We make airframes for drone developers and sell them through dealers to universities and small laboratories. They need a 450 mm quadcopter frame, complete with motors and ready for an autopilot, for developing and teaching flight software.

1. Volume is 2,000 a year. It is a mid-priced product: cost matters, but so does surviving students.
2. Opposite motor axes are 450 mm apart.
3. It carries a 0.96 kg payload and the user's four-cell 14.8 V pack: 0.45 kg, up to 145 × 50 × 35 mm, with an XT60 plug.
4. At full throttle it lifts at least 1.5 times its loaded weight, on about 1,000 W.
5. It weighs 1,040 g with avionics, without pack and payload.
6. It survives a landing of 76 N on one foot, about three times the loaded weight.
7. At least 130 mm stays clear between floor and frame over the middle 120 mm of its width. Our payload brackets need 4 mm holes, 14 mm fore and aft of the centre and 52.5 and 78.5 mm to each side.
8. It carries our autopilot (95 × 44 mm, needs a soft mount), our power module (M2.5 holes 20 × 30 mm, XT60 ends), a small radio receiver and a GNSS receiver with compass, 68 mm across. The compass sits at least 100 mm above the battery wiring.
9. Assembled, with propellers off, it stands in a box 370 mm high inside.
10. Dealers change a motor, speed controller, arm or leg with hand tools, without soldering.
11. By day the pilot can tell nose from tail; at dusk, lights mark the four corners.
12. There is a spare outlet for payload electronics at 5 V and 12 V.
13. We mould plastics and work light metal. We stock no carbon-fibre sheet or tube, and assembly is by hand.

# The design

**What the air and the floor ask**

I expect the craft to end near 1.16 kg, so with pack and payload it weighs 2.57 kg, or 25.2 N. Each rotor then hovers at 6.3 N. For the structure I take 12.5 N a rotor, the most a full pack can give.

The landing is far worse. A foot 248 mm from the centre, pushed up with 76 N, bends the arm where it leaves its clamp at 92.5 mm: 76 × 0.1555 = 11.8 N m. Full thrust puts only 1.7 N m there. So the landing sizes the centre, and the rotors' shaking sizes the arms.

**Propellers that fit between their neighbours**

Motors on a 450 mm diagonal stand 318 mm apart. Two-blade 254 mm propellers leave 64 mm between discs. I expect 11.5 N from each at 9,700 rpm for 0.17 N m, so four lift 46 N, 1.8 times the weight. At the same speed a 229 mm propeller gives 0.9⁴ of that, 7.5 N, and the craft lifts only 1.2 times its weight. With less drag it would turn faster, but I estimate that this only brings it to about 1.5, with nothing in hand. A 279 mm one asks 1.1⁵ times the torque, 0.27 N m.

A bought 2216 outrunner of 920 rpm/V gives 0.0104 N m/A. Less 0.5 A of idle current, that is 0.12 N m at its rated 12 A and 0.17 N m at its 17 A peak. Loaded hover needs 0.09 N m. Direct drive therefore suffices. The motor's two 4 × 9 × 4 bearings carry the shaft, and the lower one takes the thrust.

Two propellers turn each way so that their torques cancel. The clockwise pair has left-hand M6 threads, so drag tightens all four.

**Two thin decks instead of one thick one**

A single 2 mm deck would take the landing in bending. A strip 60 mm wide has a modulus of 60 × 2² / 6 = 40 mm³ and would see 295 MPa. At 6 mm it sees 33 MPa, but weighs half as much again as two 2 mm decks. Two plates with a 40 mm gap turn most of the same moment into about 11.8 / 0.042 = 280 N along each plate. The gap also houses the wiring.

With no carbon sheet in stock, the plates are phenolic laminate, drilled and routed. At 2,000 a year that needs no press tool. The bottom plate has side tabs, 164 mm across, because the outer bracket bolts lie beyond its 150 mm square.

**An arm that must not ring**

The rotors reach 9,800 rpm, or 163 Hz. With about 0.14 kg at the tip and 138 mm free, a round 16 × 1 mm aluminium tube would ring near 140 Hz, inside the rotors' range. A round 24 × 1 mm tube would ring near 260 Hz, but puts half as much width again under the propeller.

I choose a teardrop, 16 wide and 31 deep with a 1 mm wall, extruded in 6063-T6. Its second moments are about 6,800 and 2,200 mm⁴, which give about 310 Hz up and down and just under 180 Hz sideways on a rigid root. The landing puts 11.8 N m / 410 mm³ = 29 MPa in it. The sideways figure is less than a tenth above top rotor speed, the price of a narrow arm. The moulded clamps will lower it, and an arm that rings in flight can break and drop the craft. The tube must be wider, by as much as tap tests in those clamps show, and so must the clamps, whose screws pass close beside it; both add mass. Each blade also presses on the arm as it passes, up to 327 times a second, which takes in the 310 Hz. How hard that shakes the arm must be worked out; the tube may have to be deeper too.

The speed controller stands on edge inside the arm, 70 mm inboard of the motor and under the propeller's wash. Foam on one side presses its heat plate, through a thermal pad, against the tube. I estimate 9 K/W to the air, still to be tested.

**Clamps at both ends**

Every clamp is split near the arm's widest line, with 0.6 mm left open between the halves so that the screws draw them onto the tube. A peg enters a hole in the arm's crown at each end and stops it from sliding.

The root clamps are 41 × 28 × 40 mm. Four M2.5 × 50 screws pass through each, and through both plates. At the tip, the upper half carries the motor and the lower half the leg. These are four shapes at 8,000 a year each, so they are moulded in PA6-GF30, with 0.6° of draft and slides for side openings. The front ones are orange and the rear ones black, which marks the nose.

**Legs under the motors**

Skids under the deck would stand in the payload's view. Legs at the arm tips leave it open. The arms rise by 5°, so the legs splay and the feet stand on a 350 mm square instead of 318 mm. Leaning the motors costs 0.4% of thrust.

Each leg is a 6 × 1 mm tube of 7075-T6. Its sideways share of the landing is 76 × sin 5° = 6.6 N at 123.5 mm from the socket's mouth. That gives 48 MPa of bending and 5 MPa of compression. The socket's shoulder takes the push, and a set screw in an aluminium collar holds the leg in. A rubber foot is pushed on.

**Getting the compass away from the current**

On the top plate the compass would lie a few millimetres from the power board. An upright mast at the centre would stand where the autopilot lies; at the nose it would hang the receiver past the plate. So the mast starts ahead of the autopilot and leans back 22.5°. It is an oval aluminium tube, bonded into two moulded sockets, and the receiver's lead runs inside.

**Wiring that unplugs**

The pack plugs into the power module at the tail. Module and power board hang under the top plate on threaded spacers, which take the pull of the plug. The board has an XT30 socket for each speed controller and a latching socket for each corner light. A four-pin socket at its front edge, reached between the decks from the nose, is the payload outlet. One converter makes 5 V for outlet and lights, another 12 V for the outlet. The second also steps up: a regulator that only steps down needs a pack above 14 V, so its 12 V would fade late in a flight. Motor leads end in bullet plugs inside the arm. Service loops let the supply plugs out at the open sides.

The autopilot stands on four 2 mm foam pads, with countersunk screws below it. The radio receiver sits on the bottom plate, its aerials under the side edges.

**Building and mending**

Each motor is screwed to its mount and plugged into its controller on the bench. The controller is drawn into the arm from the tip, and the tip clamp closes over arm and lamp. The top deck is built up separately, then laid on the four root clamps and fixed with sixteen screws. Propellers go on last.

A controller comes out again at the tip, once its plugs at the centre are pulled and the tip clamp is open. A motor change draws it out too, since their plugs meet inside the arm. A leg needs one set screw. An arm needs all sixteen long screws undone, because the deck must lift. I accept that for a stiff centre.

**Against the brief**

- Diagonal: met, 450 mm at the hub tops.
- Payload and pack: hover torque is 0.09 of 0.12 N m rated, to be tested in flight. The pack, 50 mm wide, fits between the screws' nuts, which leave 56 mm, and is held by two straps.
- Lift: 1.8 times the weight calculated, to be tested. Power: 4 × 17 A × 14.8 V = 1,006 W, met as "about 1,000 W".
- Mass: missed. I estimate 1.16 kg, 12% over, chiefly through the aluminium tubes. I know no cheap way to shed 120 g without carbon, so I ask the buyer whether this weight will do, with what the wider arms and clamps, and perhaps a thicker bottom plate, add to it.
- Landing: to be tested. Arm and leg have ample strength, 29 MPa of about 170 and 53 of about 480, but I estimate 50 MPa in the bottom plate beside a lightening hole, about what phenolic bears lastingly. That leaves no margin, so those holes must shrink or the plate thicken first. The stress in the root clamps is still to be calculated.
- Surviving students: not shown. Falls onto arm, leg and mast must be calculated and tried.
- Clearance: met for the frame, 152 mm under the screw ends against 130 mm asked; a 35 mm pack leaves about 120 mm beneath it, and the buyer has yet to say whether payloads need the full 130 mm there. The aerials hang lower, outside the middle 120 mm. The bracket holes are in place.
- Avionics: met; the compass unit is 117 mm above the power board, where 100 mm is asked.
- Box: met, 330 of 370 mm.
- Repair without soldering: met if spare motors and controllers are sold with their plugs fitted. The arm change is slow.
- Nose and lights: met. The front lights are white and the rear ones red. Four alike would mark corners at dusk, not the nose, and a pilot might steer it into someone.
- Outlet: met by rating, 0.5 A at each voltage. The fuses of lights and outlet hold 0.35 + 0.5 = 0.85 A of the 5 V converter's 1 A. The 12 V converter works down to 9 V, and four cells drained to 3 V each still give 12 V. Both outputs are still to be tested under load.
- No carbon fibre: met. Volume: the processes suit 2,000 craft a year, with no press tool for the plates, but I haven't shown that the moulds repay themselves. Cost: not costed; parts, moulds and hours of hand assembly must be priced before release.

**Ringing arms**

An arm that stays clear of the rotors' speeds is still missed. Tap tests in the moulded clamps must show how much wider the tube has to be, and a calculation of the blades' push whether it must be deeper; then clamps and screws must be laid out round it. The model that follows still has the narrow arms. They hold up its release, because they could hurt someone.

design.py (build123d, millimetres) builds the pieces and their assembly, and ends with product, the parts list, where each made piece names the folder of its shop programs. Its other words: bodies: what moves as one, the first standing still; joins: how the copies of a body hold; joints: a tree, each at 0 in the pose drawn; cables: drawn only; order: each copy with the way it comes from, and how far; show: about six seconds of the product at work; in_place: wound, tied or threaded where it sits; carries: the load of its use; yearly: how many are made in a year; spec: the ratings, loads, sizes and flows of such a product; drives: what moves each axis; tools: tool points with their payload; balances: it walks, flies, swims or balances. Part 1 of 2:

FILE: design.py
"""450 mm quadcopter development frame with autopilot and GNSS mast. The nose points to -x."""
import functools
import math

from build123d import *


# ---- Layout. An arm's pieces are drawn from its motor seat: x outward along the arm, z up the motor's axis.
WHEELBASE = 450
DIHEDRAL = 5  # the arms rise, so motors lean inward and legs splay
SEAT_Z = 214.5  # motor seat above the floor
HUB_TOP = 49  # above the motor seat
SEAT_R = WHEELBASE / 2 + HUB_TOP * math.sin(math.radians(DIHEDRAL))
ARM_ANGLES = (135, 225, 315, 45)
ARM_NAMES = ("front right", "front left", "rear left", "rear right")
DRAFT = 0.6
SEAT_GRIP = 0.04  # all round the arm, as its clamps squeeze it
CLAMP_GAP = 0.6  # stays open between the halves of each clamp, so that the screws draw them onto the arm
LEAD_IN = 0.4
EDGE_GUARD = 0.5  # a lip that a tube ends against stands this far into its bore and keeps the leads off the sawn edge
FLOOR_R = 0.5  # round the floors of cored pockets

# ---- Arm: a teardrop tube, round edge up
ARM_W, ARM_H = 16, 31
ARM_WALL = 1
ARM_TAIL_R = 2.5
ARM_Z = -13  # its widest line, where both clamps are split
ARM_ROOT, ARM_TIP = -178.5, 14  # its ends, on that line
ARM_MITRE = DIHEDRAL - 1  # the root end lies against a stop with one degree of draft
ARM_PEG_H = 1.8  # each clamp has a peg that enters the arm's crown, so that neither can slide
ARM_TAIL = ARM_H - ARM_W / 2 - ARM_TAIL_R
ARM_FLANK_R = (ARM_TAIL ** 2 + (ARM_W / 2) ** 2 - ARM_TAIL_R ** 2) / (ARM_W - 2 * ARM_TAIL_R)

# ---- Centre plates
PLATE, PLATE_T = 150, 2
PLATE_CORNER, PLATE_CORNER_R = 93, 6  # the cut corners, from the centre
PLATE_GAP = 40
DECK_Z = 160  # upper face of the bottom plate
TOP_Z = DECK_Z + PLATE_GAP + PLATE_T  # upper face of the top plate
POINTER_L, POINTER_W, EDGE_R = 5, 11, 2
M2_5_HOLE, M3_HOLE, PEG_HOLE = 2.7, 3.2, 3
SIGHT_D = 15  # over each root clamp
OPENING_D, OPENING_Y = 36, 41
SPARE_HOLES = ((64.5, 28), (34, 71))
EDGE_HOLE_Y = 72
GROMMET_HOLE, GROMMET_BORE, GROMMET_OD, GROMMET_F = 16, 12, 21, 2  # standard grommet; passes the GNSS lead's plug, 10.4 across its corners
SINK_D, SINK_HOLE = 5.6, 3  # for ISO 10642 M2.5 heads, flush under the autopilot's foam
TAB_L, TAB_SPAN = 36, 164
GEAR_HOLE, GEAR_HOLES = 4, ((14, 78.5), (14, 52.5))  # for payload brackets
CENTRE_D = 42
LIGHTENING_D, LIGHTENING = 20, (25, 63)
FRONT_HOLE_X, REAR_HOLE_D, REAR_HOLE_X = -60, 25, 57
SLOT_L, SLOT_W, SLOT_YS = 9, 3.5, (31, 49.5)
STRAP_X, STRAP_Y, STRAP_W, STRAP_T = 32, 26, 20, 1.2  # for a pack 50 wide
STRAP_SLOT_L = STRAP_W + SLOT_W + 0.5

# ---- Root clamp, drawn from the middle of its underside
ROOT_R = 72
ROOT_L, ROOT_W, ROOT_CHAMFER = 41, 28, 1
ROOT_SCREW_X, ROOT_SCREW_Y = 17, 11
ROOT_WALL, ROOT_CRADLE, ROOT_RIB, ROOT_BOSS_R = 2.2, 4, 2.4, 3
ROOT_SPLIT = SEAT_Z - DECK_Z + (ROOT_R - SEAT_R) * math.tan(math.radians(DIHEDRAL)) + ARM_Z / math.cos(math.radians(DIHEDRAL))
WINDOW_D, WINDOW_X, WINDOW_ZS = 7.5, 8, (6.5, 18.5, 34)
VENT_D, VENT_X, VENT_Y = 8, 7, 6.5
DRAIN_W, DRAIN_L, DRAIN_H, DRAIN_RIB = 17, 6, 2.6, 3.6
PEG_D, PEG_H = 2.8, 1.4
ROOT_SCREW_L = 50  # tightened crosswise to 0.1 N m over the lock nuts' drag

# ---- Tip clamp
TIP_L, TIP_W, TIP_CHAMFER = 34, 30, 1.5
TIP_BLOCK = -22.5  # underside of the block
MOUNT_PARTING = ARM_Z + CLAMP_GAP  # underside of the motor mount
TIP_SCREW_X, TIP_SCREW_Y = 12.7, 11.1
TIP_SCREW_L, TIP_NOTCH_R, TIP_NOTCH_H = 20, 3.1, 4.5  # tightened crosswise to 0.12 N m over the lock nuts' drag
TIP_WALL, TIP_DECK, TIP_POCKET_L = 2.2, 2.5, 20
CORING_X, CORING_L, CORING_W, TIP_PEG_LAND = 13.4, 2.4, 12.4, 4
NUT_POCKET_AF, NUT_SEAT = 5.6, -19.5
RIM_T, RIM_H = 1.4, 1  # traps the lens
TROUGH_WALL = 3
CONE_TOP_D, CONE_END_D, CONE_END = 23, 12.5, -86
FLUTE_TOP, FLUTE_W, FLUTE_PITCH, RIB_R = -40.5, 2, 4, 0.3
FLUTES = ((-FLUTE_PITCH, 3), (0, 4.4), (FLUTE_PITCH, 3))  # x, floor
SPINE_T = 2.4  # the ribs that face in and out along the arm
SPIGOT_D, SPIGOT_HOLE = 8.8, 2.8  # the set screw stands in this hole and keeps the collar on while the leg is out
KEYWAY_W, KEYWAY_TO, KEY_PLAY = 2, 5.5, 0.1  # a rib on the spigot lines the collar up with that hole
SOCKET_D, SOCKET_CORE_D, DRILL_POINT = 6.1, 4.4, 0.3
SHAFT_ROOM_D = 8

# ---- Leg
LEG_D, LEG_WALL, LEG_L = 6, 1, 150
LEG_TOP = -62  # the socket's shoulder
COLLAR_D, COLLAR_H, COLLAR_BORE = 15, 5.5, 9
SET_SCREW_D, SET_SCREW_PITCH, SET_SCREW_L = 2.5, 0.45, 4
FOOT_D, FOOT_H, FOOT_R = 10, 12, 1.5
FOOT_SOLE, FOOT_BORE = 3, 5.6

# ---- Tip light
LENS_TOP, LENS_BOTTOM = 3, -18  # from the arm's widest line
LENS_PROUD, LENS_WALL, LENS_PLAY = 5.5, 1.3, 0.2
LENS_BACK, LENS_FLANGE = ARM_TIP + LENS_PLAY, TIP_L / 2 - RIM_T - LENS_PLAY  # the flange lies between arm and rim
LIGHT_BOARD = ((5.3, 1.6), (5.3, -4), (2.1, -16.6))  # one side of its outline
LIGHT_BOARD_X, LIGHT_BOARD_T, LIGHT_LEDGE = 16, 1, 0.6
LIGHT_LEAD_Z = -0.4  # where its lead is soldered
LED_W, LED_H, LED_T, LED_Z = 2.8, 3.5, 0.7, -1.5  # standard 2835

# ---- Motor: outrunner 2216, twelve slots, fourteen poles
MOTOR_D, MOTOR_BASE_H = 27.6, 5
MOTOR_PATTERN, MOTOR_THREAD_L = (16, 19), 4.5  # standard M3 cross pattern, 16 and 19 apart
MOTOR_SCREW_L = 6
MOTOR_HOLES = [(s * d / 2 * math.cos(math.radians(a)), s * d / 2 * math.sin(math.radians(a))) for d, a in zip(MOTOR_PATTERN, (45, 135)) for s in (1, -1)]
STATOR_D, STATOR_H, STATOR_Z, STATOR_BORE, STATOR_YOKE_D = 22, 16, 8, 10.6, 12.6
SLOTS, POLES, TOOTH_W, SHOE_T, SLOT_MOUTH = 12, 14, 1.7, 0.8, 1.3
COIL_END, AIR_GAP = 2, 0.25
MAGNET_T, MAGNET_ARC = 1.5, 20
RING_Z, RING_TOP = 5.6, 24.5
RING_BORE = STATOR_D + 2 * (AIR_GAP + MAGNET_T)
BELL_RIM, BELL_TOP, SPOKES, SPOKE_W, SPOKE_T = 26, 32, 3, 5, 2
NECK_D, NECK_TOP, SHOULDER_H = 8.5, 37.5, 1.5
SHAFT_D, STUD_D, STUD_L = 4, 6, 8.5  # standard M6 x 1 propeller stud, left-hand on the clockwise motors
BEARING_D, BEARING_RACE, BEARING_W, BEARING_ZS = 9, 5.6, 4, (2, 20)  # 684
CLIP_D, CLIP_GROOVE, CLIP_T, SHIM_T = 7, 3.2, 0.6, 0.3
LEAD_D, LEAD_Z, LEAD_LOOP_X = 1.8, 3, 29

# ---- Propeller 254 x 114, drawn from the top of its hub
PROP_D = 254  # two of each hand, on opposite arms, so that their torques cancel
HUB_D, HUB_H = 14, 6
BLADE_Z, BLADE_LAND = -3.5, 0.8  # the blades' edges end in a land
BLADE = (  # radius, leading edge, trailing edge, blade angle, thickness, droop
    (3, 5.9, 5.9, 6, 5, 0.9), (6.5, 5.4, 5.5, 11, 4.8, 0.85), (10.5, 5.1, 5.4, 16, 4.1, 0.7),  # the root swells into the hub
    (16, 5.4, 6.2, 19, 3.5, 0.7), (25, 6.4, 8.2, 22, 3.1, 1), (40, 8.6, 11.8, 21, 2.8, 1.6), (55, 9.4, 13.1, 18.3, 2.5, 1.6),
    (70, 8.8, 12.3, 14.5, 2.2, 1.3), (85, 7.2, 10.6, 12, 1.9, 0.9), (100, 5.3, 8.3, 10.3, 1.6, 0.5), (115, 3.5, 6.1, 9, 1.4, 0.2), (PROP_D / 2, 2.2, 4.7, 8.1, 1.2, 0))
CAMBER = 0.02  # share of chord, added to the section's own: 11.5 N for 0.17 N m at 9700 rpm
AEROFOIL = ((0, 0), (0.1, 0.66), (0.3, 1), (0.55, 0.85), (0.8, 0.45), (1, 0))  # share of chord, share of thickness
PROP_NUT_AF, PROP_NUT_L, PROP_NUT_LEAD = 10, 10, 0.3  # tightened to 1 N m with a spanner; drag then tightens it further
PROP_GROOVE_D, PROP_GROOVE_W = 8, 3  # the nut is round where the blades pull on the hub; the hexagon above this groove keys it
PROP_GROOVE_Z = HUB_TOP - HUB_H - NECK_TOP  # level with the hub's underside

# ---- Speed controller, on edge in the arm where the propeller's wash cools the tube
ESC_X, ESC_Z = -70, -17
ESC_L, ESC_H, ESC_T, ESC_SLEEVE = 38, 16, 7, 0.3
ESC_SIGNAL_Z, ESC_PLUS_Z, ESC_MINUS_Z = 6, 1.5, -3.5  # where its leads leave the inboard end
HEAT_X, HEAT_L, HEAT_H, HEAT_T = 4, 20, 13, 1  # the plate on its transistors, bare in a window of the sleeve
BULLET_D, BULLET_L, BULLET_PITCH = 2, 7, 5
PLUG_GRIP = 0.02  # a plug's interference on each side
STRIP_L, STRIP_H, STRIP_T, STRIP_Z = 30, 5, 4, -14.5  # foam on one face and the thermal pad on the other, each squeezed by an eighth
STRIP_Y = ESC_T / 2 - 0.25  # the squeeze is shared between ESC and tube
THERMAL_PAD_H = 8  # soft gap filler of 3 W/mK with a slip film: 9 K/W from transistors to air

# ---- Power board, under the top plate with its parts facing down
BOARD_L, BOARD_W, BOARD_T, BOARD_R = 54, 53, 1.6, 3
BOARD_HOLE_X, BOARD_HOLE_Y = 22.5, 15
SPACER_AF, SPACER_H = 5, 3  # threaded: they lock the screws to the plate as studs, so the board comes off from below
BOARD_SCREW_L = 12
BOARD_Z = TOP_Z - PLATE_T - SPACER_H
BOARD_FACE = BOARD_Z - BOARD_T
XT30_W, XT30_T, XT30_L, XT30_NOSE, XT30_PINS, XT30_WALL = 10.2, 5.2, 11, 6, 5, 0.7  # standard XT30; its bevelled side is minus
ESC_SOCKET_X, ESC_SOCKET_L, ESC_PIN_HOLE = 7.5, 8, 1.9  # standard XT30PW, from its pins to the board's edge
XT60_W, XT60_T, XT60_L, XT60_NOSE, XT60_PINS, XT60_PIN_HOLE, XT60_X = 15.6, 8.2, 16, 7, 7.2, 2.7, 16  # standard XT60
GH_T, GH_L, GH_PITCH, GH_PLUG_L = 4.2, 4, 1.25, 2.5  # standard JST-GH
LIGHT_SOCKET_X, LIGHT_SOCKET_Y = 20.5, 25.7  # its mouth
OUTLET_X, OUTLET_Y, OUTLET_PINS = -26.2, -6, 4  # its mouth faces the nose, beside the GNSS lead; 5 V, 12 V and two returns
CONVERTER_L, CONVERTER_W, CONVERTER_H, CONVERTER_X, CONVERTER_Y = 16, 12, 4.5, -3, 8
MODULE_X, MODULE_L, MODULE_W = XT60_X + XT60_L, 28, 20
MODULE_BOARD_W, MODULE_HOLE_XS = 37, (4, 24)  # on studs like the power board's, which take the pull of the battery plug
BOARD_HOLES = [(sx * BOARD_HOLE_X, sy * BOARD_HOLE_Y) for sx in (1, -1) for sy in (1, -1)]
MODULE_HOLES = [(x, sy * BOARD_HOLE_Y) for x in MODULE_HOLE_XS for sy in (1, -1)]
STUD_HOLES = BOARD_HOLES + [(MODULE_X + x, y) for x, y in MODULE_HOLES]
PAD_L, PAD_W, PAD_T, FOAM_R = 20, 12, 2, 1

# ---- Radio receiver on the bottom plate; its two aerials hang under the side edges, clear of plates and pack and square to each other
RECEIVER_L, RECEIVER_W, RECEIVER_T, RECEIVER_AT = 22, 13, 5, (-62, 20)
WHIP_D, WHIP_L, WHIP_LEAN, COAX_D = 1.6, 45, 45, 1.1  # the last 31 radiate
BOOT_D, BOOT_L, BOOT_FLANGE_D, BOOT_FLANGE_T, BOOT_BARB, BOOT_BARB_H = 3.2, 7, 5.5, 1.5, 0.4, 2

# ---- Autopilot
CARRIER_X, CARRIER_L, CARRIER_W, CARRIER_H, CARRIER_R = -18, 95, 44, 12, 3
CARRIER_Z = TOP_Z + PAD_T
CARRIER_STEP_X, CARRIER_STEP_H = 44.5, 16.5
CARRIER_PADS = [(x, y) for x in (0, 62) for y in (-14, 14)]
CUBE_X, CUBE, CUBE_TOP, CUBE_CHAMFER = 30.5, 39, 33.5, 2.5
CUBE_PLUG = (4, 23, 4)  # 80-pin board-to-board connector
LUG_L, LUG_W, LUG_H = 10, 3, 17.5
NOTCH_X, CUBE_SEAM_Z, SEAM = 17, 19, 0.4
CASE_SCREW_HEAD, CASE_SCREW_IN, CASE_SCREW_Z = 4.4, 8, 4.5
CASE_SCREW_D, CASE_SCREW_PITCH, CASE_SCREW_L, CASE_THREAD_L = 2, 0.4, 5, 6
PORTS = [(x, y, CARRIER_H) for x in (-13, -5, 4) for y in (12, 0, -12)]
WIDE_PORTS, WIDE_PINS = [(57, y, CARRIER_STEP_H) for y in (11.5, -5.5)], 10
SMALL_PORT = (64, -17, CARRIER_STEP_H)
RAIL_PITCH, RAIL_WAYS, RAIL_KEY_W, RAIL_KEY_L = 2.54, 15, 1, 1.5
RAIL_W, RAIL_H, RAIL_DEEP, RAIL_Z = 38, 7.8, 9, 8  # servo rail at 2.54 pitch
SERVO_L, SERVO_T, SERVO_YS = 13, 2.5, (7.6, -7.6, -12.7, 12.7)
AERIAL_AT, AERIAL_D, AERIAL_L, AERIAL_LEAN = (-12, -19.5), 1, 27, 8

# ---- GNSS mast; its sockets are drawn along the mast from the face that they sit on
MAST_X, MAST_LEAN = -48.5, 22.5
MAST_L, MAST_W, MAST_WALL = 18, 10, 1
MAST_SOCKET_WALL, MAST_GRIP, MAST_PLAY = 2, 12, 0.15
MAST_FOOT_H, MAST_HEAD_H = 23.5, 20
MAST_FOOT_T, MAST_HEAD_T = 4, 2.5
MAST_FOOT_EDGE = ((-27, 0), (-24.5, 5.5), (-17, 11), (-4, 16), (10, 18.5), (20, 17.5), (25.5, 11.5), (27.5, 0))
MAST_HEAD_EDGE = ((-16, 0), (-14, 6), (-7, 11.5), (2, 14.5), (10, 15.5), (15.5, 13), (17.3, 7), (17.5, 0))
MAST_FOOT_FLARE, MAST_HEAD_FLARE = ((0, 17, 13), (1.5, 14.4, 10.8), (4, 12.6, 9)), ((0, 14, 9),)  # height over the flange, half length, half width
MAST_FOOT_ROOM, MAST_HEAD_ROOM = (12.6, 12), (11.5, 6.5)  # half length and width at the seat; the foot covers the grommet
MAST_FOOT_HOLES, MAST_HEAD_HOLES = ((-18.5, 0), (16, 13), (16, -13)), ((10.5, 10.5), (10.5, -10.5))
MAST_SCREW_L, PUCK_SCREW_L, PUCK_THREAD_L = 10, 8, 7
PUCK_X, PUCK_Z, PUCK_D = -17, 314, 68
PUCK_RIM, PUCK_H, PUCK_CROWN_R, PUCK_SEAT_R = (3, 12.5), 16, 12, 30
PUCK_CHIN_X, PUCK_CHIN = -13, 13  # the underside slopes up to the nose
PUCK_LIGHT_W, PUCK_LIGHT_DEEP = 9, 9
PUCK_RING_D, PUCK_RING_W, PUCK_RING_Z = 35, 0.8, 15
MAST_SPAN = (PUCK_Z - TOP_Z) / math.cos(math.radians(MAST_LEAN))
MAST_TOP_X = MAST_X + MAST_SPAN * math.sin(math.radians(MAST_LEAN))
MAST_LENGTH = round(MAST_SPAN - MAST_FOOT_H - MAST_HEAD_H + 2 * MAST_GRIP - 0.1, 1)

UP = (Align.CENTER, Align.CENTER, Align.MIN)
DOWN = (Align.CENTER, Align.CENTER, Align.MAX)
AHEAD = (Align.MIN, Align.CENTER, Align.CENTER)
ARM_IN_ROOT = Pos(SEAT_R - ROOT_R, 0, SEAT_Z - DECK_Z) * Rot(0, -DIHEDRAL, 0)
ROOT_PARTING = {1: Plane(ARM_IN_ROOT * Pos(0, 0, ARM_Z)), -1: Plane(ARM_IN_ROOT * Pos(0, 0, ARM_Z - CLAMP_GAP))}  # of cap and base
ROOT_CROWN = ROOT_SPLIT + ARM_W / 2 / math.cos(math.radians(DIHEDRAL))
ROOT_PEG_AT, TIP_PEG_AT = Pos(0, 0, ROOT_CROWN), Pos(-CORING_X, 0, ARM_Z + ARM_W / 2)  # on the arm's crown, each in its own clamp
ARM_PEG_HOLES = [ARM_IN_ROOT.inverse() * ROOT_PEG_AT, TIP_PEG_AT]
MAST_SEAT = Plane(Rot(0, -MAST_LEAN, 0))


def four(x, y):
    return [(x, y), (-x, y), (-x, -y), (x, -y)]


def turned(x, y, angle):
    return tuple(Vector(x, y).rotate(Axis.Z, angle))[:2]


def level(z, way=1):
    """A horizontal plane that looks up (1) or down (-1)."""
    return Plane((0, 0, z), x_dir=(1, 0, 0), z_dir=(0, 0, way))


def across_arm(x):
    """The plane square to the arm, with its origin on the widest line."""
    return Plane((x, 0, ARM_Z), x_dir=(0, 1, 0), z_dir=(1, 0, 0))


def teardrop(inset=0.0):
    """The arm's section: a round nose, two tangent flanks and a round tail."""
    nose, flank = ARM_W / 2 - inset, ARM_FLANK_R - inset
    sweep = math.asin(ARM_TAIL / (ARM_FLANK_R - ARM_TAIL_R))
    on_flank = lambda a, side: (side * (nose - flank * (1 - math.cos(a))), -flank * math.sin(a))
    with BuildSketch() as section:
        with BuildLine():
            ThreePointArc((-nose, 0), (0, nose), (nose, 0))
            for side in (1, -1):
                ThreePointArc(on_flank(0, side), on_flank(sweep / 2, side), on_flank(sweep, side))
            ThreePointArc(on_flank(sweep, 1), (0, inset - ARM_TAIL - ARM_TAIL_R), on_flank(sweep, -1))
        make_face()
    return section.sketch


def along_arm(section, start, end):
    with BuildPart() as prism:
        with BuildSketch(across_arm(start)):
            add(section)
        extrude(amount=end - start)
    return prism.part


def drafted_block(length, width, corner, z, height):
    """A block with cut corners that narrows away from its parting at z; a negative height goes down."""
    with BuildPart() as block:
        with BuildSketch(level(z, math.copysign(1, height))) as plan:
            Rectangle(length, width)
            chamfer(plan.vertices(), corner)
        extrude(amount=abs(height), taper=DRAFT)
    return block.part


def cored_hole(diameter, length):
    """A moulded hole that widens along z by its draft."""
    with BuildPart() as hole:
        Cone(diameter / 2, diameter / 2 + length * math.tan(math.radians(DRAFT)), length, align=UP)
    return hole.part


def arm_envelope(inset=0.0):
    """The arm as a solid, with its mitred root."""
    with BuildPart() as arm:
        add(along_arm(teardrop(inset), ARM_ROOT - 5, ARM_TIP))
        split(bisect_by=Plane((ARM_ROOT, 0, ARM_Z), z_dir=Vector(1, 0, 0).rotate(Axis.Y, ARM_MITRE)))
    return arm.part


def make_arm():
    with BuildPart() as arm:
        add(arm_envelope())
        add(along_arm(teardrop(ARM_WALL), ARM_ROOT - 5, ARM_TIP), mode=Mode.SUBTRACT)
        with Locations(*ARM_PEG_HOLES):
            Cylinder(PEG_HOLE / 2, 2 * ARM_PEG_H, mode=Mode.SUBTRACT)
    return arm.part


def arm_peg(height):
    """A clamp's peg, which hangs from a height above the arm's crown."""
    with BuildPart() as peg:
        with Locations((0, 0, -ARM_PEG_H)):
            add(cored_hole(PEG_D, ARM_PEG_H + height))
        chamfer(peg.edges().sort_by(Axis.Z)[0], LEAD_IN)
    return peg.part


# ---------------------------------------------------------------- centre plates

def plate_outline(tabs):
    with BuildSketch() as plan:
        Rectangle(PLATE, PLATE)
        Rectangle(2 * PLATE_CORNER, 2 * PLATE_CORNER, rotation=45, mode=Mode.INTERSECT)
        fillet(plan.vertices(), PLATE_CORNER_R)
        Polygon((-PLATE / 2, POINTER_W / 2), (-PLATE / 2 - POINTER_L, 0), (-PLATE / 2, -POINTER_W / 2), align=None)
        fillet([v for v in plan.vertices() if EDGE_R < abs(v.Y) < POINTER_W], PLATE_CORNER_R)
        fillet(plan.vertices().sort_by(Axis.X)[0], EDGE_R)
        if tabs:
            Rectangle(TAB_L, TAB_SPAN)
            fillet([v for v in plan.vertices() if abs(abs(v.X) - TAB_L / 2) < 0.01], EDGE_R)
    return plan.sketch


def clamp_holes():
    """Each plate's drilled holes as (x, y, diameter): those of the four root clamps, and one in each side edge."""
    screws = [(*turned(ROOT_R + x, y, a), M2_5_HOLE) for a in ARM_ANGLES for x, y in four(ROOT_SCREW_X, ROOT_SCREW_Y)]
    pegs = [(*turned(ROOT_R + x, 0, a), PEG_HOLE) for a in ARM_ANGLES for x in (ROOT_SCREW_X, -ROOT_SCREW_X)]
    return screws + pegs + [(0, y, PEG_HOLE) for y in (EDGE_HOLE_Y, -EDGE_HOLE_Y)]


TOP_DRILLED = (clamp_holes() + [(*p, M2_5_HOLE) for hole in SPARE_HOLES for p in four(*hole)] + [(MAST_X + x, y, M2_5_HOLE) for x, y in MAST_FOOT_HOLES]
               + [(*p, SINK_HOLE) for p in STUD_HOLES])
TOP_ROUNDS = [(*turned(ROOT_R, 0, a), SIGHT_D) for a in ARM_ANGLES] + [(0, y, OPENING_D) for y in (OPENING_Y, -OPENING_Y)] + [(MAST_X, 0, GROMMET_HOLE)]
BOTTOM_DRILLED = clamp_holes() + [(*p, GEAR_HOLE) for hole in GEAR_HOLES for p in four(*hole)]
BOTTOM_ROUNDS = [(*p, LIGHTENING_D) for p in four(*LIGHTENING) + [(FRONT_HOLE_X, 0)]] + [(0, 0, CENTRE_D), (REAR_HOLE_X, 0, REAR_HOLE_D)]
BOTTOM_SLOTS = [(0, s * y, SLOT_L, 90) for y in SLOT_YS for s in (1, -1)] + [(*p, STRAP_SLOT_L, 0) for p in four(STRAP_X, STRAP_Y)]


def plate(tabs, holes, slots=()):
    with BuildPart() as sheet:
        with BuildSketch():
            add(plate_outline(tabs))
            for x, y, d in holes:
                with Locations((x, y)):
                    Circle(d / 2, mode=Mode.SUBTRACT)
            for x, y, length, angle in slots:
                with Locations((x, y)):
                    SlotOverall(length, SLOT_W, rotation=angle, mode=Mode.SUBTRACT)
        extrude(amount=PLATE_T)
    return sheet.part


def make_top_plate():
    with BuildPart() as top:
        add(plate(False, TOP_DRILLED + TOP_ROUNDS))
        with Locations(*[(x, y, PLATE_T) for x, y in STUD_HOLES]):
            CounterSinkHole(SINK_HOLE / 2, SINK_D / 2, PLATE_T, 90)
    return top.part


def make_bottom_plate():
    return plate(True, BOTTOM_DRILLED + BOTTOM_ROUNDS, BOTTOM_SLOTS)


def make_grommet():
    """Keeps the mast's lead off the plate's edge."""
    with BuildPart() as grommet:
        with Locations((0, 0, GROMMET_F / 2), (0, 0, -PLATE_T - GROMMET_F / 2)):
            Cylinder(GROMMET_OD / 2, GROMMET_F)
        fillet(grommet.edges(), 0.4 * GROMMET_F)
        Cylinder(GROMMET_HOLE / 2, PLATE_T, align=DOWN)
        with Locations((0, 0, GROMMET_F)):
            Cylinder(GROMMET_BORE / 2, PLATE_T + 2 * GROMMET_F, align=DOWN, mode=Mode.SUBTRACT)
        fillet(grommet.edges().filter_by(GeomType.CIRCLE).filter_by(lambda e: abs(e.radius - GROMMET_BORE / 2) < 0.01), 0.2 * GROMMET_F)
    return grommet.part


def make_strap():
    """Hook-and-loop strap."""
    inner = 2 * STRAP_Y - SLOT_W + 0.6
    with BuildPart() as strap:
        with BuildSketch(Plane.YZ):
            with Locations((0, PLATE_T / 2)):
                RectangleRounded(inner + 2 * STRAP_T, PLATE_T + 2 * STRAP_T, STRAP_T)
                Rectangle(inner, PLATE_T, mode=Mode.SUBTRACT)
            with Locations((0, -1.5 * STRAP_T)):
                Rectangle(inner * 0.75, STRAP_T)  # the lapped tail
        extrude(amount=STRAP_W / 2, both=True)
    return strap.part


# ---------------------------------------------------------------- root clamp

def root_skin(way):
    """Outside of the cap (1) or the base (-1), with its two locating pegs."""
    face, start = (PLATE_GAP if way > 0 else 0), ROOT_SPLIT - 2 * way
    with BuildPart() as skin:
        add(drafted_block(ROOT_L, ROOT_W, ROOT_CHAMFER, start, face - start))
        split(bisect_by=ROOT_PARTING[way], keep=Keep.TOP if way > 0 else Keep.BOTTOM)
        if way < 0:
            with BuildSketch():
                with GridLocations(1, (DRAIN_W + DRAIN_RIB) / 2, 1, 2), Locations((ROOT_L / 2, 0)):
                    Rectangle(2 * DRAIN_L, (DRAIN_W - DRAIN_RIB) / 2)
            extrude(amount=DRAIN_H, taper=2, mode=Mode.SUBTRACT)
        with Locations(level(face, way)), GridLocations(2 * ROOT_SCREW_X, 1, 2, 1):
            Cone(PEG_D / 2, PEG_D / 2 - 0.05, PEG_H, align=UP)
        chamfer(skin.edges().group_by(Axis.Z)[-1 if way > 0 else 0], LEAD_IN)
    return skin.part


def root_pockets(way):
    """The two rooms between the three cradles of a root clamp half."""
    start, floor = ROOT_SPLIT - 2 * way, (PLATE_GAP - ROOT_WALL if way > 0 else ROOT_WALL)
    with BuildPart() as rooms:
        with BuildSketch(level(start, way)) as plan:
            Rectangle(ROOT_L - 2 * ROOT_CRADLE, ROOT_W - 2 * ROOT_WALL)
            Rectangle(ROOT_RIB, ROOT_W, mode=Mode.SUBTRACT)
            with Locations(*four(ROOT_SCREW_X, ROOT_SCREW_Y)):
                Circle(ROOT_BOSS_R, mode=Mode.SUBTRACT)
            fillet(plan.vertices(), 1)
        extrude(amount=abs(floor - start), taper=DRAFT)
        fillet(rooms.edges().group_by(Axis.Z)[-1 if way > 0 else 0], FLOOR_R)
    return rooms.part


def root_windows(way, side):
    """Round windows in one side wall: a row in the cap, two in the base."""
    with BuildPart() as windows:
        with BuildSketch(Plane((0, side * ROOT_W, 0), x_dir=(side, 0, 0), z_dir=(0, -side, 0))):
            with Locations(*[(x, z) for x in (WINDOW_X, -WINDOW_X) for z in WINDOW_ZS if way * (z - ROOT_SPLIT) > 0]):
                Circle(WINDOW_D / 2)
        extrude(amount=ROOT_W / 2 + ROOT_WALL + 1)
    return windows.part


def root_seat(way):
    """The room for the arm in the cap (1) or the base (-1)."""
    with BuildPart() as seat:
        if way < 0:  # the arm ends against a lip
            add(ARM_IN_ROOT * arm_envelope(SEAT_GRIP))
        add(ARM_IN_ROOT * along_arm(teardrop(ARM_WALL + EDGE_GUARD if way < 0 else SEAT_GRIP), ARM_ROOT - 10, ARM_ROOT + 2 * ROOT_L))
    return seat.part


def root_half(way):
    with BuildPart() as half:
        add(root_skin(way))
        add(root_pockets(way), mode=Mode.SUBTRACT)
        add(root_seat(way), mode=Mode.SUBTRACT)
        for side in (1, -1):
            add(root_windows(way, side), mode=Mode.SUBTRACT)
        with Locations(level(PLATE_GAP * (way > 0), -way)), Locations(*four(ROOT_SCREW_X, ROOT_SCREW_Y)):
            add(cored_hole(M2_5_HOLE, PLATE_GAP), mode=Mode.SUBTRACT)
    return half.part


def make_root_base():
    return root_half(-1)


def make_root_cap():
    with BuildPart() as cap:
        add(root_half(1))
        with BuildSketch(level(PLATE_GAP - ROOT_WALL)):
            with Locations(*four(VENT_X, VENT_Y)):
                Circle(VENT_D / 2)
        extrude(amount=ROOT_WALL, taper=1, mode=Mode.SUBTRACT)
        with Locations(ROOT_PEG_AT):
            add(arm_peg(PLATE_GAP - ROOT_WALL / 2 - ROOT_CROWN))
    return cap.part


# ---------------------------------------------------------------- tip clamp and leg

def arm_seat():
    """The room for arm and lens flange, and the smaller opening inside the rim."""
    with BuildPart() as seat:
        add(along_arm(teardrop(SEAT_GRIP), -TIP_L, TIP_L / 2 - RIM_T))
        add(along_arm(teardrop(RIM_H), 0, TIP_L))
    return seat.part


def screw_corners(radius):
    """The four corners round the clamp screws."""
    with BuildSketch() as corners:
        with Locations(*four(TIP_SCREW_X - radius + TIP_L / 4, TIP_SCREW_Y - radius + TIP_L / 4)):
            RectangleRounded(TIP_L / 2, TIP_L / 2, radius)
    return corners.sketch


def motor_mount_skin():
    with BuildPart() as skin:
        add(drafted_block(TIP_L, TIP_W, TIP_CHAMFER, MOUNT_PARTING, -MOUNT_PARTING))
        with BuildSketch(level(0, -1)):
            add(screw_corners(TIP_NOTCH_R))
        extrude(amount=TIP_NOTCH_H, taper=1, mode=Mode.SUBTRACT)
    return skin.part


def make_motor_mount():
    with BuildPart() as mount:
        add(motor_mount_skin())
        with BuildSketch(level(ARM_Z)) as room:  # for the motor screws' heads
            Rectangle(TIP_POCKET_L, TIP_W - 2 * TIP_WALL)
            add(screw_corners(TIP_NOTCH_R + 1.1), mode=Mode.SUBTRACT)
            fillet([v for v in room.vertices() if abs(v.Y) > TIP_W / 2 - TIP_WALL - 0.01], 1)
            with Locations((CORING_X, 0)):
                RectangleRounded(CORING_L, CORING_W, 0.8)
            with Locations((-CORING_X, 0)), GridLocations(1, (CORING_W + TIP_PEG_LAND) / 2, 1, 2):
                RectangleRounded(CORING_L, (CORING_W - TIP_PEG_LAND) / 2, 0.8)
        extrude(amount=-ARM_Z - TIP_DECK, taper=DRAFT, mode=Mode.SUBTRACT)
        add(arm_seat(), mode=Mode.SUBTRACT)
        with Locations(TIP_PEG_AT):
            add(arm_peg(TIP_DECK))
        with Locations(level(-TIP_NOTCH_H, -1)), Locations(*four(TIP_SCREW_X, TIP_SCREW_Y)):
            add(cored_hole(M3_HOLE, -ARM_Z), mode=Mode.SUBTRACT)
        with Locations(*MOTOR_HOLES):
            Cylinder(M3_HOLE / 2, TIP_DECK, align=DOWN, mode=Mode.SUBTRACT)
        Cylinder(SHAFT_ROOM_D / 2, TIP_DECK, align=DOWN, mode=Mode.SUBTRACT)
    return mount.part


def cone_r(z):
    return (CONE_TOP_D + (CONE_END_D - CONE_TOP_D) * (z - TIP_BLOCK) / (CONE_END - TIP_BLOCK)) / 2


def leg_cone():
    """The outside of the leg socket: three slots between four ribs on each side, and a spine front and back."""
    flanks = [Plane((0, side * CONE_TOP_D / 2, FLUTE_TOP), x_dir=(side, 0, 0), z_dir=(0, -side, 0)) for side in (1, -1)]
    length, hanging = FLUTE_TOP - CONE_END - 1, (Align.CENTER, Align.MAX)
    with BuildPart() as cone:
        with Locations((0, 0, CONE_END)):
            Cone(CONE_END_D / 2, CONE_TOP_D / 2, TIP_BLOCK - CONE_END, align=UP)
        for x, floor in FLUTES:
            with BuildSketch(*flanks):
                with Locations((x, 0)):
                    Rectangle(FLUTE_W, length, align=hanging)
            extrude(amount=CONE_TOP_D / 2 - floor, taper=DRAFT, mode=Mode.SUBTRACT)
        slots = cone.faces().sort_by(SortBy.AREA)[-1].inner_wires()
        fillet([edge for slot in slots for edge in slot.edges().sort_by(SortBy.LENGTH)[-2:]], RIB_R)
        with BuildSketch(*flanks):
            Rectangle(CONE_TOP_D, length, align=hanging)
            Rectangle(4 * FLUTE_PITCH - FLUTE_W, length, align=hanging, mode=Mode.SUBTRACT)
        extrude(amount=(CONE_TOP_D - SPINE_T) / 2, taper=DRAFT, mode=Mode.SUBTRACT)
    return cone.part


def leg_socket():
    """The leg's seat, drilled true after moulding."""
    r, mouth = SOCKET_D / 2, CONE_END - COLLAR_H
    with BuildPart() as socket:
        with BuildSketch(Plane.XZ):
            Polygon((0, mouth), (r + LEAD_IN, mouth), (r, mouth + LEAD_IN), (r, LEG_TOP), (0, LEG_TOP + DRILL_POINT * SOCKET_D), align=None)
        revolve(axis=Axis.Z)
    return socket.part


def leg_mount_skin(socket):
    with BuildPart() as skin:
        add(along_arm(teardrop(-TROUGH_WALL), -TIP_L, TIP_L))
        with Locations((0, 0, TIP_BLOCK)):
            Box(2 * TIP_L, 2 * TIP_W, -TIP_BLOCK, align=UP)
        add(drafted_block(TIP_L, TIP_W, TIP_CHAMFER, ARM_Z, -ARM_H), mode=Mode.INTERSECT)
        add(leg_cone())
        with Locations((0, 0, CONE_END)):
            Cone(SPIGOT_D / 2 - 0.05, SPIGOT_D / 2, COLLAR_H, align=DOWN)
        with BuildSketch(level(NUT_SEAT, -1)):
            with Locations(*four(TIP_SCREW_X, TIP_SCREW_Y)):
                RegularPolygon(NUT_POCKET_AF / 2, 6, major_radius=False)
        extrude(amount=ARM_H / 2, taper=-DRAFT, mode=Mode.SUBTRACT)
        chamfer(skin.edges().group_by(Axis.Z)[0], LEAD_IN)
        with BuildSketch(level(CONE_END, -1)):  # the collar's key
            Rectangle(KEYWAY_TO - 2 * KEY_PLAY, KEYWAY_W - 2 * KEY_PLAY, align=(Align.MIN, Align.CENTER))
        extrude(amount=COLLAR_H - LEAD_IN - 0.2, taper=DRAFT)
        add(socket, mode=Mode.SUBTRACT)
    return skin.part


def leg_mount(socket):
    pocket_floor, cup_floor = TIP_BLOCK + TIP_WALL, FLUTE_TOP + TIP_WALL
    with BuildPart() as mount:
        add(leg_mount_skin(socket))
        with BuildSketch(level(ARM_Z, -1)):  # cored out between the two cradles
            RectangleRounded(TIP_POCKET_L - 2.6, TIP_W - 2 * TIP_WALL, 1)
        extrude(amount=ARM_Z - pocket_floor, taper=DRAFT, mode=Mode.SUBTRACT)
        with Locations((0, 0, cup_floor)):
            Cone(cone_r(cup_floor) - TIP_WALL, cone_r(ARM_Z) - TIP_WALL - 0.5, ARM_Z - cup_floor, align=UP, mode=Mode.SUBTRACT)
        with BuildSketch(level(cup_floor, -1)):
            Circle(SOCKET_CORE_D / 2)
        extrude(amount=cup_floor - LEG_TOP, taper=DRAFT, mode=Mode.SUBTRACT)
        add(arm_seat(), mode=Mode.SUBTRACT)
        with Locations(*[(x, y, NUT_SEAT) for x, y in four(TIP_SCREW_X, TIP_SCREW_Y)]):
            add(cored_hole(M3_HOLE, -NUT_SEAT), mode=Mode.SUBTRACT)
    return mount.part


def make_leg_mount():
    with BuildPart() as mount:
        add(leg_mount(leg_socket()))
        with BuildSketch(Plane.YZ):  # drilled for the set screw
            with Locations((0, CONE_END - COLLAR_H / 2)):
                Circle(SPIGOT_HOLE / 2)
        extrude(amount=-SPIGOT_D, mode=Mode.SUBTRACT)
    return mount.part


def make_collar():
    with BuildPart() as collar:
        Cylinder(COLLAR_D / 2, COLLAR_H, align=UP)
        Cylinder(COLLAR_BORE / 2, COLLAR_H, align=UP, mode=Mode.SUBTRACT)
        chamfer(collar.edges().filter_by(GeomType.CIRCLE), LEAD_IN)
        Box(KEYWAY_TO, KEYWAY_W, COLLAR_H, align=(Align.MIN, Align.CENTER, Align.MIN), mode=Mode.SUBTRACT)
        with BuildSketch(Plane.YZ):  # tapped for the set screw
            with Locations((0, COLLAR_H / 2)):
                Circle(SET_SCREW_D / 2)
        extrude(amount=-COLLAR_D, mode=Mode.SUBTRACT)
    return collar.part


def make_leg():
    with BuildPart() as leg:
        with BuildSketch():
            Circle(LEG_D / 2)
            Circle(LEG_D / 2 - LEG_WALL, mode=Mode.SUBTRACT)
        extrude(amount=LEG_L)
    return leg.part


def make_foot():
    with BuildPart() as foot:
        Cylinder(FOOT_D / 2, FOOT_H, align=UP)
        fillet(foot.edges().sort_by(Axis.Z)[0], FOOT_R)
        with Locations((0, 0, FOOT_SOLE)):
            Cylinder(FOOT_BORE / 2, FOOT_H, align=UP, mode=Mode.SUBTRACT)
        chamfer(foot.edges().group_by(Axis.Z)[-1], LEAD_IN)
    return foot.part


# ---------------------------------------------------------------- tip light

def lens_section(inset, shorter=0.0):
    """The arm's section without its top and tail: the motor leads pass above the lens."""
    with BuildSketch() as section:
        add(teardrop(inset))
        with Locations((0, (LENS_TOP + LENS_BOTTOM) / 2)):
            Rectangle(2 * ARM_W, LENS_TOP - LENS_BOTTOM - 2 * shorter, mode=Mode.INTERSECT)
    return section.sketch


def light_outline(grow=0.0):
    with BuildSketch() as outline:
        Polygon(*reversed(LIGHT_BOARD), *[(-y, z) for y, z in LIGHT_BOARD], align=None)
        if grow:
            offset(amount=grow, kind=Kind.INTERSECTION)
    return outline.sketch


def lens_skin():
    """Flange, groove for the clamp's rim, and the faceted dome."""
    face, shoulder = TIP_L / 2 + LENS_PLAY, TIP_L / 2 + LENS_PROUD / 2
    with BuildPart() as skin:
        add(along_arm(lens_section(LENS_PLAY), LENS_BACK, LENS_FLANGE))
        add(along_arm(lens_section(RIM_H + LENS_PLAY), LENS_BACK, face))
        for x, inset, shorter in ((face, 0, 0), (shoulder, 0.3, 0.2), (TIP_L / 2 + LENS_PROUD, 2.2, 1.5)):
            with BuildSketch(across_arm(x)):
                add(lens_section(inset, shorter))
        loft(ruled=True)
    return skin.part


def make_lens():
    ledge = LIGHT_BOARD_X + LIGHT_BOARD_T
    with BuildPart() as lens:
        add(lens_skin())
        add(along_arm(light_outline(LENS_PLAY), LENS_BACK, ledge), mode=Mode.SUBTRACT)
        for x, inset in ((ledge, LIGHT_LEDGE), (TIP_L / 2 + LENS_PROUD - LENS_WALL, LIGHT_LEDGE + 0.6)):
            with BuildSketch(across_arm(x)):
                add(light_outline(-inset))
        loft(ruled=True, mode=Mode.SUBTRACT)
    return lens.part


def make_light_board():
    with BuildPart() as board:
        extrude(light_outline(), amount=LIGHT_BOARD_T, dir=(0, 0, 1))
    return board.part


def make_led():
    with BuildPart() as led:
        Box(LED_W, LED_H, LED_T, align=UP)
    return led.part


# ---------------------------------------------------------------- motor

def make_motor_base():
    with BuildPart() as base:
        Cylinder(MOTOR_D / 2, MOTOR_BASE_H, align=UP)
        chamfer(base.edges().sort_by(Axis.Z)[0], 0.6)
        Cylinder(STATOR_YOKE_D / 2 - 0.2, STATOR_Z, align=UP)  # the stator's shoulder
        Cylinder(STATOR_BORE / 2, STATOR_Z + STATOR_H, align=UP)  # bearing tube
        Cylinder(BEARING_D / 2 - 0.6, STATOR_Z + STATOR_H, align=UP, mode=Mode.SUBTRACT)
        Cylinder(BEARING_D / 2, BEARING_ZS[0] + BEARING_W, align=UP, mode=Mode.SUBTRACT)
        with Locations((0, 0, BEARING_ZS[1])):
            Cylinder(BEARING_D / 2, BEARING_W, align=UP, mode=Mode.SUBTRACT)
        with PolarLocations(9.5, 4):  # air windows
            Cylinder(2.6, MOTOR_BASE_H, align=UP, mode=Mode.SUBTRACT)
        with Locations((MOTOR_D / 2, 0, LEAD_Z - LEAD_D / 2 - 0.2)):  # the leads leave here
            Box(8, 3 * LEAD_D + 0.8, MOTOR_BASE_H, align=UP, mode=Mode.SUBTRACT)
        with Locations(*MOTOR_HOLES):
            Cylinder(1.5, MOTOR_THREAD_L, align=UP, mode=Mode.SUBTRACT)
    return base.part


def make_stator():
    with BuildPart() as stator:
        with BuildSketch(level(STATOR_Z)):
            Circle(STATOR_D / 2)
            Circle(STATOR_D / 2 - SHOE_T, mode=Mode.SUBTRACT)
            with PolarLocations(STATOR_D / 2, SLOTS, 180 / SLOTS):
                Rectangle(3 * SHOE_T, SLOT_MOUTH, mode=Mode.SUBTRACT)
            with PolarLocations((STATOR_D - SHOE_T) / 4, SLOTS):
                Rectangle((STATOR_D - SHOE_T) / 2, TOOTH_W)
            Circle(STATOR_YOKE_D / 2)
            Circle(STATOR_BORE / 2, mode=Mode.SUBTRACT)
        extrude(amount=STATOR_H)
    return stator.part


def make_windings():
    """Twelve coils, linked by their crossover wires."""
    inner, outer = STATOR_YOKE_D / 2 + 0.1, STATOR_D / 2 - SHOE_T - 0.4
    with BuildPart() as coil:
        for r in (inner, outer):
            with BuildSketch(Plane((r, 0, STATOR_Z + STATOR_H / 2), x_dir=(0, 1, 0), z_dir=(1, 0, 0))):
                RectangleRounded(2 * r * math.tan(math.pi / SLOTS) - 0.5, STATOR_H + 2 * COIL_END, 1.2)
        loft()
        with Locations((0, 0, STATOR_Z)):
            Box(STATOR_D, TOOTH_W, STATOR_H, align=UP, mode=Mode.SUBTRACT)
    with BuildPart() as windings:
        with PolarLocations(0, SLOTS):
            add(coil.part)
        with BuildSketch(level(STATOR_Z - COIL_END + 0.4)):
            Circle(inner + 1.4)
            Circle(inner + 0.5, mode=Mode.SUBTRACT)
        extrude(amount=1)
    return windings.part


def ring(outside, bore, height):
    with BuildPart() as part:
        with BuildSketch():
            Circle(outside / 2)
            Circle(bore / 2, mode=Mode.SUBTRACT)
        extrude(amount=height)
    return part.part


def make_bearing_outer():
    return ring(BEARING_D, BEARING_RACE + 0.1, BEARING_W)


def make_bearing_inner():
    return ring(BEARING_RACE, SHAFT_D, BEARING_W)


def make_shim():
    return ring(BEARING_RACE, SHAFT_D, SHIM_T)


def make_clip():
    with BuildPart() as clip:
        add(ring(CLIP_D, CLIP_GROOVE, CLIP_T))
        Box(CLIP_D, CLIP_GROOVE - 0.5, 3 * CLIP_T, align=AHEAD, mode=Mode.SUBTRACT)
    return clip.part


def make_flux_ring():
    return ring(MOTOR_D, RING_BORE, RING_TOP - RING_Z)


def make_magnet():
    with BuildPart() as magnet:
        with BuildSketch(Plane.XZ):
            with Locations((RING_BORE / 2, 0)):
                Rectangle(MAGNET_T, STATOR_H, align=(Align.MAX, Align.MIN))
        revolve(axis=Axis.Z, revolution_arc=MAGNET_ARC)
    return magnet.part


def make_bell():
    """A rim on the flux ring, three spokes that arch over the windings, and the neck that grips the shaft."""
    r = MOTOR_D / 2
    with BuildPart() as bell:
        with BuildSketch(Plane.XZ):
            Polygon((SHAFT_D / 2, BELL_TOP - SPOKE_T), (r - 3, BELL_TOP - SPOKE_T), (r - SPOKE_T, BELL_TOP - 3), (r - SPOKE_T, BELL_RIM), (r, BELL_RIM),
                    (r, BELL_TOP - 1.5), (r - 1.5, BELL_TOP), (SHAFT_D / 2, BELL_TOP), align=None)
        revolve(axis=Axis.Z)
        with BuildSketch():
            with PolarLocations(r / 2 + 1, SPOKES, 180):
                Rectangle(r + 2, SPOKE_W)
        extrude(amount=BELL_TOP, mode=Mode.INTERSECT)
        with Locations((0, 0, RING_TOP)):
            add(ring(MOTOR_D, MOTOR_D - 2 * SPOKE_T, BELL_RIM - RING_TOP))
        with Locations((0, 0, BELL_RIM)):
            Cylinder(NECK_D / 2, NECK_TOP - SHOULDER_H - BELL_RIM, align=UP)
        with Locations((0, 0, BEARING_ZS[1] + BEARING_W)):  # bears on the upper bearing's inner ring
            Cylinder(BEARING_RACE / 2, BEARING_W, align=UP)
        Cylinder(SHAFT_D / 2, NECK_TOP, align=UP, mode=Mode.SUBTRACT)
    return bell.part


def make_shaft():
    groove = BEARING_ZS[0] - SHIM_T - CLIP_T
    with BuildPart() as shaft:
        with Locations((0, 0, 0.2)):
            Cylinder(SHAFT_D / 2, NECK_TOP, align=UP)
        with Locations((0, 0, NECK_TOP)):
            Cylinder(NECK_D / 2, SHOULDER_H, align=DOWN)  # seats the propeller
            Cylinder(STUD_D / 2, STUD_L, align=UP)
        chamfer(shaft.edges().sort_by(Axis.Z)[-1], 0.6)
        with Locations((0, 0, groove)):
            add(ring(CLIP_D, CLIP_GROOVE, CLIP_T), mode=Mode.SUBTRACT)
    return shaft.part

# ---------------------------------------------------------------- propeller

def camber_line(share, lead, trail, angle, droop):
    """The y and z of the arc that a blade's section is laid on, at a share of its chord."""
    y = lead - share * (lead + trail)
    return y, BLADE_Z - droop + y * math.tan(math.radians(angle)) + 4 * CAMBER * (lead + trail) * share * (1 - share)


def blade_section(radius, lead, trail, angle, thickness, droop, hand):
    """A cambered aerofoil across the blade; hand 1 turns anticlockwise seen from above."""
    def point(share, swell, face):
        y, z = camber_line(share, lead, trail, angle, droop)
        return radius, hand * y, z + face * (BLADE_LAND / 2 + swell * (thickness - BLADE_LAND) * (0.8 if face > 0 else 0.2))
    back, belly = ([point(*p, face) for p in AEROFOIL] for face in (1, -1))
    with BuildLine() as outline:
        Spline(*back)
        Line(back[-1], belly[-1])
        Spline(*reversed(belly))
        Line(belly[0], back[0])
    return Face(outline.wire())


def make_prop_nut():
    with BuildPart() as nut:
        with BuildSketch():
            RegularPolygon(PROP_NUT_AF / 2, 6, major_radius=False)
        extrude(amount=PROP_NUT_L)
        with Locations((0, 0, PROP_GROOVE_Z)):
            add(ring(2 * PROP_NUT_AF, PROP_GROOVE_D, PROP_GROOVE_W), mode=Mode.SUBTRACT)
        Cylinder(STUD_D / 2, PROP_NUT_L, align=UP, mode=Mode.SUBTRACT)
        chamfer(nut.edges().filter_by(GeomType.CIRCLE).sort_by(Axis.Z)[0], PROP_NUT_LEAD)
    return nut.part


def propeller_skin(hand):
    with BuildPart() as blade:
        loft([blade_section(*row, hand) for row in BLADE])
    with BuildPart() as skin:
        with BuildSketch(Plane.XZ) as hub:
            Polygon((0, -HUB_H), (HUB_D / 2 - 0.1, -HUB_H), (HUB_D / 2, BLADE_Z), (HUB_D / 2 - 0.1, 0), (0, 0), align=None)
            fillet(hub.vertices().group_by(Axis.Y)[-1].sort_by(Axis.X)[-1], 0.5)
        revolve(axis=Axis.Z.reverse())
        with PolarLocations(0, 2):
            add(blade.part)
    return skin.part


def propeller(hand):
    with BuildPart() as prop:
        add(propeller_skin(hand))
        with Locations((0, 0, NECK_TOP - HUB_TOP)):  # moulded over its nut
            add(make_prop_nut(), mode=Mode.SUBTRACT)
            Cylinder(STUD_D / 2, PROP_NUT_L, align=UP, mode=Mode.SUBTRACT)
    return prop.part


def make_propeller_ccw():
    return propeller(1)


def make_propeller_cw():
    return propeller(-1)


# ---------------------------------------------------------------- speed controller and plugs

def plug_outline(width, thick, inset=0.0):
    """Section of an XT plug: one end is bevelled as its key."""
    with BuildSketch() as outline:
        Rectangle(width - 2 * inset, thick - 2 * inset)
        chamfer(outline.vertices().group_by(Axis.X)[0], (thick - 2 * inset) / 4)
    return outline.sketch


def xt_body(width, thick, start, end, inset=0.0):
    with BuildPart() as body:
        with BuildSketch(Plane.YZ.offset(start)):
            add(plug_outline(width, thick, inset))
        extrude(amount=end - start)
    return body.part


def make_esc():
    """Board with six transistors, controller and capacitor; three bullet sockets outboard."""
    height, thick = ESC_H - 2 * ESC_SLEEVE, ESC_T - 2 * ESC_SLEEVE
    chips = ESC_T / 2 - HEAT_T
    with BuildPart() as esc:
        Box(ESC_L, 1.6, height)
        with Locations((HEAT_X, 0, 0)), Locations(*[(x, chips / 2, z) for x in (-3.5, 3.5) for z in (-4.4, 0, 4.4)]):
            Box(5.5, chips, 3.6)
        with Locations((6, -thick / 4, 0), (-3, -thick / 4, 0)):
            Box(5, thick / 2, 5)
        with Locations((-ESC_L / 2 + 6.5, 0, -3.5)):
            Cylinder(thick / 2 - 0.1, 11, rotation=(0, 90, 0))
        for radius, mode in ((BULLET_D / 2 + 0.7, Mode.ADD), (BULLET_D / 2, Mode.SUBTRACT)):
            with BuildSketch(Plane.YZ.offset(ESC_L / 2)):
                with GridLocations(1, BULLET_PITCH, 1, 3):
                    Circle(radius)
            extrude(amount=BULLET_L, mode=mode)
    return esc.part


def make_heat_plate():
    with BuildPart() as sheet:
        with Locations((HEAT_X, (ESC_T - HEAT_T) / 2, 0)):
            Box(HEAT_L, HEAT_T, HEAT_H)
    return sheet.part


def make_esc_sleeve():
    with BuildPart() as sleeve:
        with BuildSketch(Plane.YZ):
            RectangleRounded(ESC_T, ESC_H, 1.2)
            RectangleRounded(ESC_T - 2 * ESC_SLEEVE, ESC_H - 2 * ESC_SLEEVE, 1.2 - ESC_SLEEVE, mode=Mode.SUBTRACT)
        extrude(amount=ESC_L / 2, both=True)
        add(make_heat_plate(), mode=Mode.SUBTRACT)
    return sleeve.part


def make_xt30_socket():
    """Its shoulder lies on x = 0, at the board's edge."""
    with BuildPart() as socket:
        add(xt_body(XT30_W, XT30_T, -ESC_SOCKET_L, 0))
        add(xt_body(XT30_W, XT30_T, 0, XT30_NOSE, XT30_WALL - PLUG_GRIP))
        chamfer(socket.edges().group_by(Axis.X)[-1], LEAD_IN)
    return socket.part


def make_xt30_plug():
    with BuildPart() as plug:
        add(xt_body(XT30_W, XT30_T, 0, XT30_L))
        add(xt_body(XT30_W, XT30_T, 0, XT30_NOSE, XT30_WALL), mode=Mode.SUBTRACT)
    return plug.part


def make_bullet_plug():
    with BuildPart() as plug:
        Cylinder(BULLET_D / 2 + 0.7, BULLET_L, align=UP)
        Cylinder(BULLET_D / 2 + PLUG_GRIP, BULLET_L - 1, align=DOWN)
        chamfer(plug.edges().sort_by(Axis.Z)[0], LEAD_IN)
    return plug.part


def gh_width(pins):
    return (pins - 1) * GH_PITCH + 4.5


def gh_socket(pins):
    """JST-GH socket with its mouth on z = 0."""
    with BuildPart() as socket:
        Box(GH_T, gh_width(pins), GH_L, align=DOWN)
        Box(GH_T - 1.4, gh_width(pins) - 2, GH_L - 1, align=DOWN, mode=Mode.SUBTRACT)
    return socket.part


def gh_plug(pins):
    with BuildPart() as plug:
        Box(GH_T - 1.4 + 2 * PLUG_GRIP, gh_width(pins) - 2, GH_L - 1, align=DOWN)
        Box(GH_T - 0.6, gh_width(pins) - 1, GH_PLUG_L, align=UP)
    return plug.part


def make_light_socket():
    return gh_socket(2)


def make_light_plug():
    return gh_plug(2)


def make_port():
    return gh_socket(6)


def make_wide_port():
    return gh_socket(WIDE_PINS)


def make_outlet():
    return gh_socket(OUTLET_PINS)


def make_port_plug():
    return gh_plug(6)


def make_servo_plug():
    with BuildPart() as plug:
        Box(SERVO_L, SERVO_T + 2 * PLUG_GRIP, RAIL_H, align=AHEAD)
    return plug.part


def foam(length, width, thick):
    with BuildPart() as pad:
        with BuildSketch():
            RectangleRounded(length, width, FOAM_R)
        extrude(amount=thick)
    return pad.part


def make_foam_pad():
    return foam(PAD_L, PAD_W, PAD_T)


def make_foam_strip():
    return foam(STRIP_L, STRIP_H, STRIP_T)


def make_thermal_pad():
    return foam(HEAT_L, THERMAL_PAD_H, STRIP_T)


# ---------------------------------------------------------------- power board, power module and receiver

def make_power_board():
    with BuildPart() as board:
        with BuildSketch():
            RectangleRounded(BOARD_L, BOARD_W, BOARD_R)
            with Locations(*BOARD_HOLES):
                Circle(M2_5_HOLE / 2, mode=Mode.SUBTRACT)
            with Locations(*four(ESC_SOCKET_X, BOARD_W / 2 - ESC_SOCKET_L)), GridLocations(XT30_PINS, 1, 2, 1):
                Circle(ESC_PIN_HOLE / 2, mode=Mode.SUBTRACT)
            with Locations((XT60_X, 0)), GridLocations(1, XT60_PINS, 1, 2):
                Circle(XT60_PIN_HOLE / 2, mode=Mode.SUBTRACT)
        extrude(amount=BOARD_T)
    return board.part


def make_spacer():
    with BuildPart() as spacer:
        with BuildSketch():
            RegularPolygon(SPACER_AF / 2, 6, major_radius=False)
            Circle(1.25, mode=Mode.SUBTRACT)
        extrude(amount=SPACER_H)
    return spacer.part


def make_converter():
    """A module that lies flat under the power board, with its coil facing down."""
    with BuildPart() as converter:
        Box(CONVERTER_L, CONVERTER_W, BOARD_T, align=DOWN)
        Box(6, 6, CONVERTER_H, align=DOWN)
    return converter.part


def make_xt60_socket():
    with BuildPart() as socket:
        add(xt_body(XT60_W, XT60_T, 0, XT60_L))
        add(xt_body(XT60_W, XT60_T, XT60_L - XT60_NOSE, XT60_L, 1), mode=Mode.SUBTRACT)
    return socket.part


def make_power_module():
    """Shunt and 5.3 V supply between two XT60 ends, on a board with four screw holes; the tail end is the battery inlet."""
    with BuildPart() as module:
        Box(MODULE_L, MODULE_W, XT60_T, align=AHEAD)
        fillet(module.edges().filter_by(Axis.X).group_by(Axis.Z)[0], 1.5)
        with BuildSketch(level(XT60_T / 2)):
            with Locations((MODULE_L / 2, 0)):
                RectangleRounded(MODULE_L, MODULE_BOARD_W, BOARD_R)
            with Locations(*MODULE_HOLES):
                Circle(M2_5_HOLE / 2, mode=Mode.SUBTRACT)
        extrude(amount=BOARD_T)
        add(xt_body(XT60_W, XT60_T, -XT60_NOSE, 0, 1 - PLUG_GRIP))
        with Locations((MODULE_L, 0, 0)):
            add(make_xt60_socket())
        with BuildSketch(Plane.YZ.offset(MODULE_L + XT60_L - XT60_NOSE)):
            with GridLocations(XT60_PINS, 1, 2, 1):
                Circle(1.75)
        extrude(amount=XT60_NOSE - 1)
    return module.part


def make_receiver():
    with BuildPart() as receiver:
        Box(RECEIVER_L, RECEIVER_W, RECEIVER_T, align=UP)
        fillet(receiver.edges().filter_by(Axis.Z), 1.5)
    return receiver.part


def make_whip():
    """The sleeved end of an aerial lead, in a rubber boot that snaps into the plate from below."""
    stem, barb = PEG_HOLE / 2 + PLUG_GRIP, PEG_HOLE / 2 + BOOT_BARB
    with BuildPart() as whip:
        with BuildSketch(Plane.XZ):
            Polygon((0, -BOOT_L), (BOOT_D / 2, -BOOT_L), (BOOT_D / 2, -BOOT_FLANGE_T), (BOOT_FLANGE_D / 2, -BOOT_FLANGE_T), (BOOT_FLANGE_D / 2, 0), (stem, 0),
                    (stem, PLATE_T), (barb, PLATE_T), (stem - LEAD_IN, PLATE_T + BOOT_BARB_H), (0, PLATE_T + BOOT_BARB_H), align=None)
        revolve(axis=Axis.Z)
        with Locations(Pos(0, 0, WHIP_D - BOOT_L) * Rot(0, WHIP_LEAN, 0)):
            Cylinder(WHIP_D / 2, WHIP_L, align=DOWN)
    return whip.part
